University labs and science centres keep asking us for a kirigami gripper: a flat sheet with cuts and folds that folds itself up when it's warmed in an oven, then picks up a block. We'd make each one to order for a single customer, about 20 a year in all. One fold per gripper is fine. For them the cuts are the point, so the middle should visibly open out as it heats, by at least 80 degrees, and turn four fingers out to the four corners of the block.

The block is acrylic, 24 x 54 x 8 mm and 12 g. It sits loose on a stand 6 x 38 mm and 13 mm high. The gripper has to keep hold once it has cooled and lift the block at least 25 mm. The oven air is 110 to 130 °C and that's the only input: no wires, no battery. It should finish folding within three minutes, because people are watching. You can hang it from the oven's hand-worked lifting bar, which has 50 mm of travel, but everything must stay within 170 mm above the oven floor. It goes out by letter, so flat it can be 185 x 60 mm at most and 2 mm thick. Keep it under 7 g, because some labs hang it from a sensitive balance.

We want to sell it for about 120 euros, so materials and our time together should stay under 50, with no tooling to pay off. We have a normal small prototype shop: printers, a bench mill and lathe, a laser cutter, a small router, a soldering bench. Outside we can get sheet metal, moulding, springs and wire, and the usual plastics, paper and tape merchants. Can you work out a design?

## Design

**What the oven and the letter ask for**

The gripper leaves as a flat sheet no wider than 60 mm, yet its fingers must reach the corners of a block 54 mm long. Heat is the only drive. The load cases are:

- Hot: each crease must bend its own hinge, and the hub must open while it carries its fingers.
- Cold: four fingertips share 12 g, so 3 g or 0.03 N each.

**How a narrow sheet reaches four corners**

| Layout | Result |
|---|---|
| Fixed cross with diagonal arms 83 mm long and 25 mm wide | (166 + 25) x 0.707 = 135 mm each way flat; too wide for the letter |
| Strip slit from both ends, plain middle | Fits, but the middle doesn't open |
| Strip slit from both ends, with a centre slit and four pop-up hinges | 166 x 50 mm flat; the hub opens and turns each finger about 45° outward. Chosen |

The hub is four plates, each 25 mm wide. A centre slit and two finger slits part them, and a hinge of three creases joins each neighbouring pair: a ridge between two valleys at 45°. A ridge fold of 180° gives 90° of opening. I design for 88°, which takes 177° at the ridges. With eight finger joints, that makes twenty creases.

**What folds it**

| Drive | Result |
|---|---|
| Shape-memory strips | Twenty pieces to set and attach for each gripper; too much labour for 50 euros |
| Bare shrink film with dark fold lines | Needs a lamp to heat only the lines; in an oven the whole sheet shrinks |
| Shrink film between two stiff skins, with channels | One sheet drives every crease. Chosen |

The core is 0.25 mm prestrained polystyrene, which shrinks from about 100 °C. Skins on both faces hold it. A channel through one skin and its film bares a strip. That strip shortens, and the sheet folds toward the channel. Cooled, the polystyrene is stiff and keeps the fold.

Skins of 1 mm acrylic would weigh 166 x 50 x 1 mm x 1.19 mg/mm³ = 9.9 g for one face alone. Paper of 0.2 mm brings the whole gripper to about 5.5 g.

**The hinge is the tape**

The bond film is double-sided tape, 0.075 mm thick, with a 0.025 mm polyester carrier. On the face opposite the channel it runs through the crease as the flexure.

- Pull of the hot core: 0.7 MPa (assumed) x 0.25 mm = 0.175 N per mm of crease.
- Lever from core middle to carrier middle: 0.125 + 0.025 + 0.0125 = 0.16 mm, so 0.028 mN m per mm.
- Bending the carrier (2 GPa) to full curl takes about 0.005 mN m per mm. A 0.05 mm carrier would take eight times that, 0.04, and stall.
- Whole paper is (0.2/0.025)³, about 500 times as stiff as the carrier, so it is cut away where the crease curls.

The width cut away sets the angle. If the core shrinks by 33% (an estimate), the curl is 0.33/0.1625 mm = 2.03 rad, or 116°, per mm.

| Crease | Count | Channel | Paper cut away opposite | Free angle | Live length | Moment |
|---|---|---|---|---|---|---|
| Finger joint | 8 | 2 mm, below | 0.8 mm | 93° | 24.25 mm | 0.69 mN m |
| Inner valley | 4 | 2.5 mm, below | 0.9 mm | 104° | 11.7 mm | 0.33 mN m |
| Outer valley | 4 | 2.5 mm, below | 0.9 mm | 104° | 14.7 mm | 0.42 mN m |
| Inner ridge | 2 | 5 mm, above | 1.8 mm | 209° | 8.75 mm | 0.25 mN m |
| Outer ridge | 2 | 5 mm, above | 1.8 mm | 209° | 9.5 mm | 0.27 mN m |

The ridge's 1.8 mm also suits its closed state. The carrier must turn round two thicknesses of 0.56 mm, each from the upper face to the carrier, and π x 0.56 = 1.76 mm. The flaps then meet and stop the hub.

A 6 mm hole at each slit tip removes the point where three or five creases would meet, and blunts the end of the slit.

**Hanging it so that the hub can open**

Four 0.15 mm nylon threads run from the lifting bar to the plates. Their position matters. Each flat half weighs 27 mN, with its centre of mass about 43 mm from the centre slit, and its overhang works against the two outer ridges, which give 0.54 mN m.

- Threads 15 mm out: 27 mN x 28 mm = 0.76 mN m. The hub stalls.
- Threads 25 mm out: 27 mN x 18 mm = 0.49 mN m. On the assumed pull the hub opens, with little to spare.

**Getting under the block**

The finger links are 27 and 26 mm long. The hub starts 59 mm above the floor, so even a straight hanging finger of 53 mm clears it. Once the tips have swung past upright, the bar comes down 14 mm, to a hub height of 45 mm. It must come down gradually, as the fingers curl on: with both joints at 52° they still reach 27 sin 52° + 26 sin 104° = 46.5 mm. With both joints near 75°, the finger reaches 27 sin 75° + 26 sin 150° = 39 mm down. Its tip ends about 6 mm above the floor, under a block whose underside is at 13 mm. Without the descent the tip would end 20 mm up, level with the block instead of under it.

Cold, 0.03 N at the end of a 26 mm tip puts 0.78 mN m on its joint. Over a core section of 24.25 x 0.25²/6 = 0.25 mm³ that is 3 MPa. I estimate about 5 MPa at the worst crease, against about 35 MPa for polystyrene.

**Five sheets, no tooling**

| Piece | Material | Process |
|---|---|---|
| Upper and lower skin | White paper, 0.2 mm | Laser; panels stay in place on a low-tack mat |
| Upper and lower film | Double-sided silicone tape on PET, rated 200 °C | Laser-cut channels; outline routed with the stack |
| Core | Prestrained polystyrene, 0.25 mm | Router |
| Threads, 4 | Nylon monofilament | Bought, cut to length |
| Thread tabs, 4 | Polyester tape, 10 x 5 mm | Bought |
| Block and stand | Acrylic | Offcuts |

At 20 a year a cutting die wouldn't pay. Our laser cutter doesn't take polystyrene, so the core is routed. One pass of the smallest cutter makes the slits 1.5 mm wide, which also keeps their edges from jamming if the hub sags.

The core is one sheet, and each film runs whole through the creases that fold away from it. I draw them as shares, one for each link and, in the core, one strip for each crease, because a rigid solid can follow only one link. The shares are never cut apart. The drawing catches the hub at 17° of opening, with the fingers unevenly folded.

**Assembly and use**

1. Cut each layer in a 190 x 80 mm sheet with two 3 mm pin holes, 170 mm apart.
2. Lay lower skin, lower film, core, upper film and upper skin on the pins.
3. Roll cold, rout slits, holes and outline, and snip the four fingertip tabs.
4. Tape on the threads, set the block on its stand, hang the sheet level above it and heat it.
5. Lower the bar as above, let everything cool, then lift.

There are no cables or hoses, and nothing to service: a used gripper is replaced.

**Check against the brief**

| Target | Verdict |
|---|---|
| Flat, 185 x 60 x 2 mm | Met: 166 x 50 mm, 1.0 mm over thread and tab |
| Under 7 g | Met by estimate: 5.5 g; even uncut, 0.72 kg/m² x 166 x 50 mm = 6.0 g |
| Within 170 mm height, 50 mm bar travel | Met: 59 + 60 mm of thread + 30 mm raised at most = 149 mm; 30 mm up and 14 mm down make 44 mm of travel |
| Heat only | Met for the folding; the bar is lowered and raised by hand |
| Opens at least 80° | To be tested; designed for 88° |
| A finger under each corner | To be tested |
| Holds 12 g cold, lifts 25 mm | Grip to be tested; 30 mm of bar lift, less 1.4 mm of take-up, raises the block 28.6 mm |
| Folds within three minutes | To be tested. 0.72 kg/m² x 1,400 J/kg K over two faces at 15 W/m² K gives a 34 s time constant, so about 75 s to 100 °C in 110 °C air |
| 20 a year | Met: one every two and a half weeks, on our own laser cutter and router, with no tooling |
| Under 50 euros | Not costed; served by stock sheets, flat assembly and one routing run. Material prices and our hours must be added up before we offer it |

The weak spots are known. The hot core's stress and stiffness are assumptions, and the hub has only about 10% in hand on them, so test strips come first. If they pull too weakly, the thread feet must move further out, toward the knuckles. Uneven heating folds the fingers at different times. If the bar comes down early, the tips touch the floor. A load on a hot crease can stall it, so the block must rest on its stand until all is cold. Skins out of register, or a core that peels, would spoil a fold. The pins keep the register; the tape's hold when hot must be tried on the same strips.

design.py (build123d, millimetres) builds the pieces and their assembly, and ends with product, the parts list, where each made piece names the folder of its shop programs. Its other words: bodies: what moves as one, the first standing still; joins: how the copies of a body hold; joints: a tree, each at 0 in the pose drawn; after: joints that move first; holds_by: the pair that keeps a setting, or hand, or load; loose: taken away before the rest moves; flexible: thin and springy; loops: pins that close a linkage; cables: drawn only; order: each copy with the way it comes from, and how far; show: about six seconds of the product at work; stands: false if it is held, hung or bolted down; mounted: what a wall, door or bench holds; prop: only held or worked on; flexes: a piece that bends as the hinge; carries: the load of its use; yearly: how many are made in a year; spec: the ratings, loads, sizes and flows of such a product; tools: tool points with their payload.

FILE: design.py
"""Thermal-actuated kirigami gripper: a laminate of paper, shrink film and paper that folds itself in an oven.

It is made flat, of five sheets on two pins, and nothing is bent before the oven. 
A channel through one skin bares the core. Hot, the bare strip shortens; the tape on its other face runs through the
crease and can't shorten, so the sheet folds toward the channel.
Four pop-up hinges turn the four hub plates apart, and each plate's finger curls at two creases.
The flat sheet has X along the fingers, Y across them and its upper face at Z = 0."""
import functools
import math
from collections import namedtuple

from build123d import *


# Flat pattern
PLATE = 25
HINGE = PLATE / 2  # leg of a pop-up hinge's 45 degree flap
ROOT = 30  # centre slit to the knuckle, the inner finger joint
MIDDLE = 27  # knuckle to the tip joint
TIP = 26
LENGTH = ROOT + MIDDLE + TIP
SLIT = 1.5  # one pass of the smallest cutter, and wide enough that its edges don't jam when the hub sags
RELIEF = 6  # hole at each slit tip
VALLEY_CHANNEL = 2.5
RIDGE_CHANNEL = 2 * VALLEY_CHANNEL
FINGER_CHANNEL = 2
OVERRUN = 1.5  # of a channel past the ends of its crease

BEND = {"valley": 0.9, "ridge": 1.8, "finger": 0.8}

# Each layer is cut in a sheet of this size, whose waste frame goes on two pins
SHEET = (190, 80)
PIN = 3
PIN_PLACES = [(side * 85, 33) for side in (-1, 1)]
TAB = 3  # at each fingertip: holds the laminate in its frame until it is snipped out

# Laminate, from the top down. A film is double-sided tape, drawn whole: only its carrier is stiff, and is the hinge
PAPER, CARRIER, ADHESIVE, CORE = 0.2, 0.025, 0.025, 0.25
FILM = round(CARRIER + 2 * ADHESIVE, 3)
LAYERS = {"upper skin": PAPER, "upper film": FILM, "core": CORE, "lower film": FILM, "lower skin": PAPER}
Stock = namedtuple("Stock", "material thickness grade finish")
STOCK = {
    "skin": Stock("card", PAPER, "white paper, 140 g/m2", "white paper"),
    "film": Stock("PET", FILM, f"white double-sided tape for 200 C: polyester carrier {CARRIER}, soft silicone adhesive {ADHESIVE} a face", "white plastic"),
    "core": Stock("PS", CORE, "biaxially prestrained polystyrene shrink film, 50 percent both ways from 100 C", "#6e6058 plastic"),
}

# The core is ONE sheet that runs through all twenty creases, and each film runs through those that fold away from it.
# A solid moves with one link only, so these sheets are drawn as shares, which are never cut apart: one for each link,
# and in the core a straight strip across each crease
STRIP = 2
PARTING = {"valley": 2 * (PAPER + FILM), "ridge": 0.06, "finger": 0.06}  # left undrawn between a film's shares, so that they can turn

# Depth of a crease's axis under the upper face. The hub's twelve truly turn about axes up to 0.6 below
# that face; in one plane they close the ring as rigid links
PIVOT = {"finger": PAPER + FILM, "valley": 0, "ridge": 0}

# Test block and its pedestal
BLOCK = (24, 54, 8)
BLOCK_GRAMS = 12
PEDESTAL = (6, 38, 13)
BLOCK_TURN = -3
BLOCK_PLACE = Pos(-3, 4) * Rot(0, 0, BLOCK_TURN)

# Quarters of the sheet, and the signs of their X and Y
QUARTERS = {"front left": (-1, -1), "front right": (1, -1), "rear left": (-1, 1), "rear right": (1, 1)}

# Stages of the fold, in degrees. opening: between neighbouring plates; fingers: knuckle and tip joint of each quarter;
# sag: of the ring of slit tips; lean: of the hub about X, Y and Z; droop: of each plate about its inner valley
Stage = namedtuple("Stage", "opening fingers sag lean droop", defaults=(0, (0, 0, BLOCK_TURN), (0, 0, 0, 0)))
PART_FOLDED = Stage(17, ((11, 1), (30, 48), (44, 11), (85, 26)), sag=9, lean=(9, 1, 0), droop=(6, 20, -4, 0))  # unevenly heated
FRESH = Stage(2, ((0, 0),) * 4)
OPENING = Stage(30, ((25, 25),) * 4)
SPREAD = Stage(88, ((52, 52),) * 4)
CLOSED = Stage(88, ((75, 76), (73, 74), (74, 75), (72, 73)))  # each finger curls until it meets the pedestal, under one corner of the block
FULL_FOLD = {"ridge": 180, "valley": 90, "finger": 90}

# Four threads, one on each plate
HUB_HEIGHT = 59
THREAD = 0.15
THREAD_FOOT = (25, 10)  # stuck down so far out that the hot ridges carry the fingers; drawn plumb from there
THREAD_FREE = 60  # above the hub: the length that is hauled in and paid out
THREAD_END = 2
THREAD_TAPE = (10, 5, 0.05)  # the thread's last 10 mm truly lie under this tab, which is drawn flat
DIP = 14  # paid out once the tips have swung past upright: from 12 to 16 they get under the block
LIFT = 30
TAKE_UP = 1.4  # of the lift, before the tips touch the block

# Points of the rear right quarter
OUTER_TIP, INNER_TIP = (0, PLATE - HINGE), (HINGE, 0)  # tips of the centre slit and of the finger slit
VALLEY_END, RIDGE_END, CENTRE = (HINGE, PLATE), (0, PLATE), (0, 0)

# A point inside each panel of that quarter: the origin of its pieces
PANELS = {
    "plate": (ROOT / 2, PLATE / 2),
    "outer flap": (HINGE / 3, PLATE - HINGE / 3),
    "inner flap": (HINGE / 3, HINGE / 3),
    "middle": (ROOT + MIDDLE / 2, PLATE / 2),
    "tip": (LENGTH - (TIP - FINGER_CHANNEL / 2) / 2, PLATE / 2),
}


def across(x):
    return (x, 0), (x, PLATE)


# Creases of that quarter: kind, ends, and the panels on both sides
PATTERN = {
    "outer valley": ("valley", (OUTER_TIP, VALLEY_END), ("plate", "outer flap")),
    "inner valley": ("valley", (INNER_TIP, OUTER_TIP), ("plate", "inner flap")),
    "outer ridge": ("ridge", (OUTER_TIP, RIDGE_END), ("outer flap",) * 2),
    "inner ridge": ("ridge", (INNER_TIP, CENTRE), ("inner flap",) * 2),
    "knuckle": ("finger", across(ROOT), ("plate", "middle")),
    "tip joint": ("finger", across(ROOT + MIDDLE), ("middle", "tip")),
}

# The skin that each kind of crease has its channel in. The hinges pop downward, so their ridges fold up
CHANNELS = {"valley": ("lower", VALLEY_CHANNEL), "finger": ("lower", FINGER_CHANNEL), "ridge": ("upper", RIDGE_CHANNEL)}

# The four pop-up hinges, each between two plates
POP_UPS = {
    "front": ("outer", "front left", "front right"),
    "left": ("inner", "front left", "rear left"),
    "right": ("inner", "front right", "rear right"),
    "rear": ("outer", "rear left", "rear right"),
}

# on, moves: (quarter, panel). frame: in its middle, X along it, Y toward the panel that moves. way: 1 folds up, -1 down
Crease = namedtuple("Crease", "kind on moves frame length way")


def spot(quarter, point):
    """A point of the rear right quarter, mirrored into another."""
    return Vector(QUARTERS[quarter][0] * point[0], QUARTERS[quarter][1] * point[1])


def crease(quarter, line, other=None, backward=False):
    kind, ends, panels = PATTERN[line]
    on, moves = (quarter, panels[0]), (other or quarter, panels[1])
    if backward:
        on, moves = moves, on
    a, b = (spot(quarter, p) for p in ends)
    if (b - a).cross(spot(moves[0], PANELS[moves[1]]) - a).Z < 0:
        a, b = b, a
    return Crease(kind, on, moves, Plane((a + b) / 2, b - a, (0, 0, 1)), (b - a).length, 1 if kind == "ridge" else -1)


def all_creases():
    """Eight valleys, four ridges and eight finger joints."""
    found = {}
    for side, (ring, near, far) in POP_UPS.items():
        found[f"{near} {ring} valley"] = crease(near, f"{ring} valley")
        found[f"{side} ridge"] = crease(near, f"{ring} ridge", far)
        found[f"{far} {ring} valley"] = crease(far, f"{ring} valley", backward=True)
    for quarter in QUARTERS:
        for line in ("knuckle", "tip joint"):
            found[f"{quarter} {line}"] = crease(quarter, line)
    return found


CREASES = all_creases()


# ---- Folding

def laid(flat, space):
    """The move that takes three points of the flat sheet to three points in space."""
    start, end = (Plane(a, b - a, (b - a).cross(c - a)).location for a, b, c in (flat, space))
    return end * start.inverse()


def turned(name, angle):
    """The move of the panel beyond a crease when it folds by that angle."""
    line = CREASES[name]
    axis = line.frame.location * Pos(0, 0, -PIVOT[line.kind])
    return axis * Rot(line.way * angle, 0, 0) * axis.inverse()


@functools.cache
def places(stage=PART_FOLDED):
    """Where each panel of the flat sheet goes at that stage."""
    hub = Pos(0, 0, HUB_HEIGHT) * Rot(*stage.lean)
    sag, swing = math.radians(stage.sag), math.radians(45 + stage.opening / 2)
    span = math.dist(OUTER_TIP, INNER_TIP)
    run, rise = span * math.cos(sag), span * math.sin(sag) / 2
    found = {}
    for (quarter, (sx, sy)), droop, (knuckle, tip) in zip(QUARTERS.items(), stage.droop, stage.fingers):
        outer, inner = Vector(0, sy * run * math.cos(swing), rise), Vector(sx * run * math.sin(swing), 0, -rise)
        along = (inner - outer).normalized()
        outward = Vector(0, 0, sx * sy).cross(along).rotate(Axis((0, 0, 0), along), sx * sy * droop)
        plate = hub * laid([spot(quarter, p) for p in (OUTER_TIP, INNER_TIP, VALLEY_END)], (outer, inner, outer + outward))
        found[quarter, "plate"] = plate
        found[quarter, "middle"] = plate * turned(f"{quarter} knuckle", knuckle)
        found[quarter, "tip"] = found[quarter, "middle"] * turned(f"{quarter} tip joint", tip)
    for ring, *pair in POP_UPS.values():
        apex, valley_end = PATTERN[f"{ring} valley"][1]
        _, ridge_end = PATTERN[f"{ring} ridge"][1]
        vertex = (found[pair[0], "plate"] * Pos(spot(pair[0], apex))).position
        ends = [(found[q, "plate"] * Pos(spot(q, valley_end))).position for q in pair]
        u, v = ((end - vertex).normalized() for end in ends)
        between, square = (u + v).normalized(), u.cross(v).normalized()
        cosine = math.cos(math.radians(45)) / between.dot(u)  # the ridge lies 45 degrees from both valleys, and below them
        ridge = vertex + (between * cosine - square * math.copysign(math.sqrt(1 - cosine**2), square.Z)) * HINGE
        for q, end in zip(pair, ends):
            found[q, f"{ring} flap"] = laid([spot(q, p) for p in (apex, valley_end, ridge_end)], (vertex, end, ridge))
    return found


def normal(link, stage=PART_FOLDED):
    return Plane(places(stage)[link]).z_dir


def fold(name, stage=PART_FOLDED):
    """The angle of a crease, from flat."""
    a, b = normal(CREASES[name].on, stage), normal(CREASES[name].moves, stage)
    return math.degrees(math.atan2(a.cross(b).length, a.dot(b)))


def level(layer):
    """Height of a layer's middle."""
    above = list(LAYERS)[:list(LAYERS).index(layer)]
    return -sum(LAYERS[name] for name in above) - LAYERS[layer] / 2


def stock(layer):
    return STOCK[layer.split()[-1]]


# ---- The cut patterns

@functools.cache
def blank():
    """The outline, slits and relief holes, which go through all layers."""
    with BuildSketch() as sheet:
        Rectangle(2 * LENGTH, 2 * PLATE)
        Rectangle(SLIT, 2 * (PLATE - HINGE), mode=Mode.SUBTRACT)
        with GridLocations(LENGTH + HINGE, 0, 2, 1):
            Rectangle(LENGTH - HINGE, SLIT, mode=Mode.SUBTRACT)
        with PolarLocations(HINGE, 4):
            Circle(RELIEF / 2, mode=Mode.SUBTRACT)
    return sheet.sketch


def along_creases(widths):
    """A band on each crease of the kinds named, of that kind's width."""
    with BuildSketch() as bands:
        for line in CREASES.values():
            if line.kind in widths:
                with Locations(line.frame.location):
                    Rectangle(line.length + 2 * OVERRUN, widths[line.kind])
    return bands.sketch


def channels(face):
    """The widths cut from skin and film on the upper or lower face, where a crease folds toward it."""
    return {kind: width for kind, (side, width) in CHANNELS.items() if side == face}


@functools.cache
def pattern(layer):
    """A flat layer, as a face for each link."""
    face, kind = layer.partition(" ")[::2]
    widths = dict.fromkeys(BEND, STRIP) if layer == "core" else {"skin": BEND, "film": PARTING}[kind] | channels(face)
    sheet, bands = blank(), along_creases(widths)
    with BuildSketch() as links:
        add(sheet)
        add(bands, mode=Mode.SUBTRACT)
    return links.sketch


def face_at(sketch, point):
    return next(face for face in sketch.faces() if face.is_inside(point))


@functools.cache
def panel(name, layer):
    """One link's part of a layer. Turned over, it serves the mirrored quarters."""
    origin, thickness = Vector(PANELS[name]), stock(layer).thickness
    face = face_at(pattern(layer), origin)
    with BuildPart() as piece:
        with BuildSketch(Plane.XY.offset(-thickness / 2)):
            with Locations(-origin):
                add(face)
        extrude(amount=thickness)
    return piece.part


def strip_edge(name, height):
    """Where the core of a link ends at that height in the flat, across the crease and up, seen halfway through its fold."""
    line = CREASES[name]
    return Vector(STRIP / 2, height + PIVOT[line.kind]).rotate(Axis.Z, line.way * fold(name) / 2)


def core_strip(name):
    """The core across one crease, its actuator, as wide as the fold leaves it."""
    line, sheet = CREASES[name], blank()
    width = 2 * min(strip_edge(name, level("core") + side * CORE / 2).X for side in (1, -1))
    with BuildSketch() as band:
        with Locations(line.frame.location):
            Rectangle(line.length + 2 * OVERRUN, width)
        add(sheet, mode=Mode.INTERSECT)
    with BuildPart() as strip:
        with BuildSketch(Plane.XY.offset(-CORE / 2)):
            with Locations(-line.frame.origin):
                add(face_at(band.sketch, line.frame.origin))
        extrude(amount=CORE)
    return strip.part


def slab(size):
    with BuildPart() as piece:
        with BuildSketch():
            Rectangle(*size[:2])
        extrude(amount=size[2])
    return piece.part


# ---- Pieces


def make_upper_plate_skin():
    return panel("plate", "upper skin")


def make_upper_outer_flap_skin():
    return panel("outer flap", "upper skin")


def make_upper_inner_flap_skin():
    return panel("inner flap", "upper skin")


def make_upper_middle_skin():
    return panel("middle", "upper skin")


def make_upper_tip_skin():
    return panel("tip", "upper skin")


def make_upper_plate_film():
    return panel("plate", "upper film")


def make_upper_outer_flap_film():
    return panel("outer flap", "upper film")


def make_upper_inner_flap_film():
    return panel("inner flap", "upper film")


def make_upper_middle_film():
    return panel("middle", "upper film")


def make_upper_tip_film():
    return panel("tip", "upper film")


def make_front_ridge_core():
    return core_strip("front ridge")


def make_rear_ridge_core():
    return core_strip("rear ridge")


def make_left_ridge_core():
    return core_strip("left ridge")


def make_right_ridge_core():
    return core_strip("right ridge")


def make_front_left_outer_valley_core():
    return core_strip("front left outer valley")


def make_front_right_outer_valley_core():
    return core_strip("front right outer valley")


def make_rear_left_outer_valley_core():
    return core_strip("rear left outer valley")


def make_rear_right_outer_valley_core():
    return core_strip("rear right outer valley")


def make_front_left_inner_valley_core():
    return core_strip("front left inner valley")


def make_front_right_inner_valley_core():
    return core_strip("front right inner valley")


def make_rear_left_inner_valley_core():
    return core_strip("rear left inner valley")


def make_rear_right_inner_valley_core():
    return core_strip("rear right inner valley")


def make_front_left_knuckle_core():
    return core_strip("front left knuckle")


def make_front_right_knuckle_core():
    return core_strip("front right knuckle")


def make_rear_left_knuckle_core():
    return core_strip("rear left knuckle")


def make_rear_right_knuckle_core():
    return core_strip("rear right knuckle")


def make_front_left_tip_joint_core():
    return core_strip("front left tip joint")


def make_front_right_tip_joint_core():
    return core_strip("front right tip joint")


def make_rear_left_tip_joint_core():
    return core_strip("rear left tip joint")


def make_rear_right_tip_joint_core():
    return core_strip("rear right tip joint")


def make_lower_plate_film():
    return panel("plate", "lower film")


def make_lower_outer_flap_film():
    return panel("outer flap", "lower film")


def make_lower_inner_flap_film():
    return panel("inner flap", "lower film")


def make_lower_finger_film():
    return panel("middle", "lower film")


def make_lower_plate_skin():
    return panel("plate", "lower skin")


def make_lower_outer_flap_skin():
    return panel("outer flap", "lower skin")


def make_lower_inner_flap_skin():
    return panel("inner flap", "lower skin")


def make_lower_finger_skin():
    return panel("middle", "lower skin")


def make_plate_core():
    return panel("plate", "core")


def make_outer_flap_core():
    return panel("outer flap", "core")


def make_inner_flap_core():
    return panel("inner flap", "core")


def make_middle_core():
    return panel("middle", "core")


def make_tip_core():
    return panel("tip", "core")


def make_thread():
    with BuildPart() as piece:
        with BuildSketch():
            Circle(THREAD / 2)
        extrude(amount=THREAD_END)
    return piece.part


def make_thread_tape():
    return slab(THREAD_TAPE)


def make_test_block():
    return slab(BLOCK)


def make_pedestal():
    return slab(PEDESTAL)


# ---- Assembly

def on_panel(quarter, name, point):
    return places()[quarter, name] * Pos(spot(quarter, point))


def panel_places(layer, *names):
    """A layer's panels of these names, quarter by quarter."""
    return [on_panel(quarter, name, PANELS[name]) * Pos(0, 0, level(layer)) * Rot(180 * (sy < 0), 180 * (sx < 0), 0)
            for name in names for quarter, (sx, sy) in QUARTERS.items()]


def strip_place(name):
    """Between the cores of a crease's two links."""
    line = CREASES[name]
    height = strip_edge(name, level("core")).Y - PIVOT[line.kind]
    return places()[line.on] * turned(name, fold(name) / 2) * Pos(line.frame.origin) * Pos(0, 0, height)


def thread_foot(quarter):
    return list(on_panel(quarter, "plate", THREAD_FOOT).position)


def thread_top(quarter):
    return [*thread_foot(quarter)[:2], HUB_HEIGHT + THREAD_FREE]


TAPE_CENTRE = (THREAD_FOOT[0] - THREAD_TAPE[0] / 2, THREAD_FOOT[1])

if __name__ == "__main__":
    assembly = Compound(children=[
        *[place * make_upper_plate_skin() for place in panel_places("upper skin", "plate")],  # Upper plate skin
        *[place * make_upper_outer_flap_skin() for place in panel_places("upper skin", "outer flap")],  # Upper outer flap skin
        *[place * make_upper_inner_flap_skin() for place in panel_places("upper skin", "inner flap")],  # Upper inner flap skin
        *[place * make_upper_middle_skin() for place in panel_places("upper skin", "middle")],  # Upper middle skin
        *[place * make_upper_tip_skin() for place in panel_places("upper skin", "tip")],  # Upper tip skin
        *[place * make_upper_plate_film() for place in panel_places("upper film", "plate")],  # Upper plate film
        *[place * make_upper_outer_flap_film() for place in panel_places("upper film", "outer flap")],  # Upper outer flap film
        *[place * make_upper_inner_flap_film() for place in panel_places("upper film", "inner flap")],  # Upper inner flap film
        *[place * make_upper_middle_film() for place in panel_places("upper film", "middle")],  # Upper middle film
        *[place * make_upper_tip_film() for place in panel_places("upper film", "tip")],  # Upper tip film
        strip_place("front ridge") * make_front_ridge_core(),  # Front ridge core-1
        strip_place("rear ridge") * make_rear_ridge_core(),  # Rear ridge core-1
        strip_place("left ridge") * make_left_ridge_core(),  # Left ridge core-1
        strip_place("right ridge") * make_right_ridge_core(),  # Right ridge core-1
        strip_place("front left outer valley") * make_front_left_outer_valley_core(),  # Front left outer valley core-1
        strip_place("front right outer valley") * make_front_right_outer_valley_core(),  # Front right outer valley core-1
        strip_place("rear left outer valley") * make_rear_left_outer_valley_core(),  # Rear left outer valley core-1
        strip_place("rear right outer valley") * make_rear_right_outer_valley_core(),  # Rear right outer valley core-1
        strip_place("front left inner valley") * make_front_left_inner_valley_core(),  # Front left inner valley core-1
        strip_place("front right inner valley") * make_front_right_inner_valley_core(),  # Front right inner valley core-1
        strip_place("rear left inner valley") * make_rear_left_inner_valley_core(),  # Rear left inner valley core-1
        strip_place("rear right inner valley") * make_rear_right_inner_valley_core(),  # Rear right inner valley core-1
        strip_place("front left knuckle") * make_front_left_knuckle_core(),  # Front left knuckle core-1
        strip_place("front right knuckle") * make_front_right_knuckle_core(),  # Front right knuckle core-1
        strip_place("rear left knuckle") * make_rear_left_knuckle_core(),  # Rear left knuckle core-1
        strip_place("rear right knuckle") * make_rear_right_knuckle_core(),  # Rear right knuckle core-1
        strip_place("front left tip joint") * make_front_left_tip_joint_core(),  # Front left tip joint core-1
        strip_place("front right tip joint") * make_front_right_tip_joint_core(),  # Front right tip joint core-1
        strip_place("rear left tip joint") * make_rear_left_tip_joint_core(),  # Rear left tip joint core-1
        strip_place("rear right tip joint") * make_rear_right_tip_joint_core(),  # Rear right tip joint core-1
        *[place * make_lower_plate_film() for place in panel_places("lower film", "plate")],  # Lower plate film
        *[place * make_lower_outer_flap_film() for place in panel_places("lower film", "outer flap")],  # Lower outer flap film
        *[place * make_lower_inner_flap_film() for place in panel_places("lower film", "inner flap")],  # Lower inner flap film
        *[place * make_lower_finger_film() for place in panel_places("lower film", "middle", "tip")],  # Lower finger film
        *[place * make_lower_plate_skin() for place in panel_places("lower skin", "plate")],  # Lower plate skin
        *[place * make_lower_outer_flap_skin() for place in panel_places("lower skin", "outer flap")],  # Lower outer flap skin
        *[place * make_lower_inner_flap_skin() for place in panel_places("lower skin", "inner flap")],  # Lower inner flap skin
        *[place * make_lower_finger_skin() for place in panel_places("lower skin", "middle", "tip")],  # Lower finger skin
        *[place * make_plate_core() for place in panel_places("core", "plate")],  # Plate core
        *[place * make_outer_flap_core() for place in panel_places("core", "outer flap")],  # Outer flap core
        *[place * make_inner_flap_core() for place in panel_places("core", "inner flap")],  # Inner flap core
        *[place * make_middle_core() for place in panel_places("core", "middle")],  # Middle core
        *[place * make_tip_core() for place in panel_places("core", "tip")],  # Tip core
        *[on_panel(quarter, "plate", TAPE_CENTRE) * make_thread_tape() for quarter in QUARTERS],  # Thread tape
        *[Pos(*end(quarter)) * make_thread() for end in (thread_top, thread_foot) for quarter in QUARTERS],  # Thread
        BLOCK_PLACE * make_pedestal(),  # Pedestal-1
        BLOCK_PLACE * Pos(0, 0, PEDESTAL[2]) * make_test_block(),  # Test block-1
    ])


# ---- Product

LINKS = [(quarter, name) for quarter in QUARTERS for name in PANELS]
HUNG = ("front left", "plate")
RING_CLOSER = "rear right outer valley"  # the crease that closes the hub's ring
HINGES = [name for name in CREASES if name != RING_CLOSER]
LEADING = [f"{quarter} inner valley" for quarter in QUARTERS] + ["front left outer valley", "right ridge"]  # the ring's other six creases follow these
SWIVEL = [-12, 35]  # a plate twists its thread by half of the hub's opening
LAY_FROM, LAY_TRAVEL = [0.44, 0.135, 0.888], 90  # from above every panel


def body(link):
    return " ".join(link)


def copy_of(piece, quarter, after=0):
    return f"{piece}-{after + list(QUARTERS).index(quarter) + 1}"


def panel_piece(name, layer):
    """The lower middle and tip panels are one shape."""
    *face, kind = layer.split()
    return " ".join([*face, "finger" if face == ["lower"] and name in ("middle", "tip") else name, kind]).capitalize()


def panel_copy(quarter, name, layer):
    return copy_of(panel_piece(name, layer), quarter, len(QUARTERS) * (name == "tip" and layer.startswith("lower")))


def strip_copy(name):
    return f"{panel_piece(name, 'core')}-1"


def thread_end(quarter):
    return copy_of("Thread", quarter, len(QUARTERS))


def layer_copies(layer):
    return [panel_copy(*link, layer) for link in LINKS] + [strip_copy(name) for name in CREASES if layer == "core"]


def members(link):
    """A link's five layers, the strip of core that leads to it, and on a plate the thread's tape and end."""
    quarter, name = link
    strips = [strip_copy(n) for n, line in CREASES.items() if link == line.moves]
    tape = [copy_of("Thread tape", quarter)] if name == "plate" else []
    thread = [thread_end(quarter)] if name == "plate" and link != HUNG else []
    return [panel_copy(*link, layer) for layer in LAYERS] + strips + tape + thread


def made(name, layer, **more):
    piece, sheet = panel_piece(name, layer), stock(layer)
    return {piece: {"folder": piece.lower().replace(" ", "_"), "material": sheet.material, "stock": f"{sheet.thickness} {sheet.grade}", "of_sheet": layer,
                    "finish": sheet.finish, **more}}


def made_pieces():
    pieces = {}
    for layer in LAYERS:
        for name in PANELS:
            pieces |= made(name, layer)
    for name in CREASES:
        pieces |= made(name, "core", flexible=True)
    return pieces


def outer_film(line):
    """The film that runs through a crease."""
    return "upper film" if CHANNELS[line.kind][0] == "lower" else "lower film"


def flexure(name, share=0):
    """The axis of a crease, through the point at that share of its length from its middle."""
    line = CREASES[name]
    place = Plane(places()[line.on] * line.frame.location * Pos(line.length * share, 0, -PIVOT[line.kind]))
    return {"at": list(place.origin), "axis": list(place.x_dir * line.way), "flexes": strip_copy(name)}


def from_flat(name):
    """A crease runs its whole range from the flat sheet, lifted clear of the block; the crease in line with it folds too."""
    frame = CREASES[name].frame
    others = [n for n in HINGES if any(abs(frame.to_local_coords(CREASES[n].frame.from_local_coords((x, 0))).Y) > SLIT for x in (0, PLATE))]
    return {"threads": -LIFT, "block lift": 0, "swivel": 0, **{n: round(-fold(n), 2) for n in others}}


def swivel(stage):
    """The turn of the hung plate that keeps the hub level and square: its axis, and its angle about +Z."""
    before, after = Plane(places()[HUNG]), Plane(places(stage)[HUNG])
    axis = (after.x_dir - before.x_dir).cross(after.y_dir - before.y_dir).normalized()
    return axis * math.copysign(1, axis.Z), after.x_dir.get_signed_angle(before.x_dir)


def toward(stage, paid_out):
    """The move to a stage of the fold, with so much thread paid out."""
    creases = {name: fold(name, stage) - fold(name) for name in HINGES if name in LEADING or CREASES[name].kind == "finger"}
    return {name: round(value, 2) for name, value in (creases | {"swivel": swivel(stage)[1], "threads": paid_out}).items()}


SWIVEL_AXIS, _ = swivel(CLOSED)
THREADS = [copy_of("Thread", quarter) for quarter in QUARTERS]
PADS = {quarter: panel_copy(quarter, "tip", "lower skin") for quarter in QUARTERS}

product = {
    "name": "Thermal-actuated kirigami gripper",
    "yearly": 20,
    "pieces": {
        **made_pieces(),
        "Thread": {"bought": "nylon monofilament 0.15", "material": "PA6", "finish": "clear", "flexible": True},
        "Thread tape": {"bought": "clear polyester tape 10 x 5 with silicone adhesive, 200 C", "material": "PET", "finish": "clear"},
        "Pedestal": {"bought": "acrylic offcut 38 x 13 x 6", "material": "acrylic", "finish": "clear", "prop": True},
        "Test block": {"bought": "masked acrylic offcut 54 x 24 x 8", "material": "acrylic", "finish": "#6b4222 plastic", "prop": True},
    },
    "bodies": {"oven": [*THREADS, "Pedestal-1"], "block": ["Test block-1"], "thread": [thread_end(HUNG[0])], **{body(link): members(link) for link in LINKS}},
    # Every bond is the tape's own pressure-sensitive adhesive, rolled cold. The core's pull runs on through the core from
    # crease to crease, and the bonds take it only at the sheet's edges
    "joins": [
        *[[panel_copy(*link, above), panel_copy(*link, below), "glue"] for link in LINKS for above, below in zip(LAYERS, list(LAYERS)[1:])],
        *[[strip_copy(name), panel_copy(*link, outer_film(line)), "glue"] for name, line in CREASES.items() for link in (line.on, line.moves)],
        *[[copy_of("Thread tape", quarter), panel_copy(quarter, "plate", "upper skin"), "glue"] for quarter in QUARTERS],
    ],
    # Heat moves every crease, and the cooled core keeps the fold. At 0.7 MPa the hot core pulls 0.175 N a mm of crease, 0.16
    # from the carrier: 0.028 mN m a mm, or 0.69 at a finger joint, 0.33 to 0.42 at a valley and 0.25 to 0.27 at a ridge.
    # Against a carrier of 2 GPa it shrinks 33 of its 50 percent and curls 116 degrees a mm of BEND (128 at 1 GPa, 106 at 3):
    # 93 at a finger joint, 104 at a valley and 209 at a ridge, for the 76, 89 and 177 needed.
    # Flat, each half sheet hangs with 27 mN x 18 mm = 0.48 mN m on the two outer ridges, which give 0.54.
    # The ridges stop where their flaps meet. The 0.05 mN m left in a valley is met by the weight inboard of the thread and
    # the finger's push, and the plates stay within 6 degrees of level. The fingers stop on block and pedestal; a hot crease
    # is a soft spring, so one that has run ahead of the others is pushed back there. A range starts at the flat sheet, as made
    "joints": [
        {"name": "threads", "type": "cord", "on": "oven", "moves": "thread", "at": thread_top(HUNG[0]), "axis": [0, 0, -1], "range": [-LIFT, DIP],
         "holds_by": "hand", "after": {"block lift": 0}},
        {"name": "swivel", "type": "hinge", "on": "thread", "moves": body(HUNG), "at": thread_foot(HUNG[0]), "axis": list(SWIVEL_AXIS), "range": SWIVEL,
         "flexes": thread_end(HUNG[0]), "holds_by": "load", "after": {"threads": -LIFT, "block lift": 0}},
        # The block lies loose until the four fingertips carry it by its corners; from there it rises with them on a slide
        {"name": "block lift", "type": "slide", "on": "oven", "moves": "block", "at": list((BLOCK_PLACE * Pos(0, 0, PEDESTAL[2])).position), "axis": [0, 0, 1],
         "range": [0, LIFT], "loose": True},
        *[{"name": name, "type": "hinge", "on": body(CREASES[name].on), "moves": body(CREASES[name].moves), **flexure(name), "holds_by": "load",
           "range": [round(-fold(name), 2), round(FULL_FOLD[CREASES[name].kind] - fold(name), 2)], "after": from_flat(name)} for name in HINGES],
    ],
    "loops": [{"between": [body(CREASES[RING_CLOSER].on), body(CREASES[RING_CLOSER].moves)], **flexure(RING_CLOSER, share)} for share in (-0.3, 0.3)],
    "tools": [{"on": pad, "at": list(on_panel(quarter, "tip", (LENGTH, PLATE / 2)).position), "payload_kg": BLOCK_GRAMS / 1000 / len(PADS)} for quarter, pad in PADS.items()],
    # Cold, the block bends a crease to about 5 MPa of the 35 that it bears. A hand would crush it: it is carried by its threads
    "carries": [{"on": list(PADS.values()), "newtons": BLOCK_GRAMS / 100}],
    # No supply rail, motor, driver, sensor or stop button: oven air at 110 to 130 C is the one input. The only lines are the threads
    "cables": [{"d": THREAD, "finish": "clear", "through": [["oven", thread_top(quarter), [0, 0, -1]],
                                                            ["thread" if quarter == HUNG[0] else body((quarter, "plate")), thread_foot(quarter), [0, 0, -1]]]}
               for quarter in QUARTERS],
    # The five sheets go flat onto the two pins, one a step and each as a whole; the paper panels ride on their mat. The stack
    # is rolled cold, routed and snipped out of its frame. The steps are drawn on the part-folded gripper
    "order": [
        *[{"put": layer_copies(layer), "from": LAY_FROM, "travel": LAY_TRAVEL} for layer in reversed(LAYERS)],
        {"put": THREADS + [thread_end(quarter) for quarter in QUARTERS], "from": [0, 0, 1], "travel": LAY_TRAVEL},
        {"put": [copy_of("Thread tape", quarter) for quarter in QUARTERS], "from": [0, 0, 1], "travel": LAY_TRAVEL},
        {"put": ["Pedestal-1"], "from": [0, -1, 0], "travel": 100},
        {"put": ["Test block-1"], "from": [0, -1, 0], "travel": 100},
    ],
    "show": [
        {"move": toward(FRESH, 0), "seconds": 0.8},
        {"move": toward(OPENING, 0), "seconds": 1.3},
        {"move": toward(SPREAD, 0), "seconds": 1.2},
        {"move": toward(CLOSED, DIP), "seconds": 1.3},
        {"move": toward(CLOSED, DIP - TAKE_UP), "seconds": 0.3},
        {"move": {**toward(CLOSED, DIP - LIFT), "block lift": LIFT - TAKE_UP}, "seconds": 1.3},
    ],
    "stands": False,
    "mounted": THREADS,
    "spec": {"grams": 5.5},
}
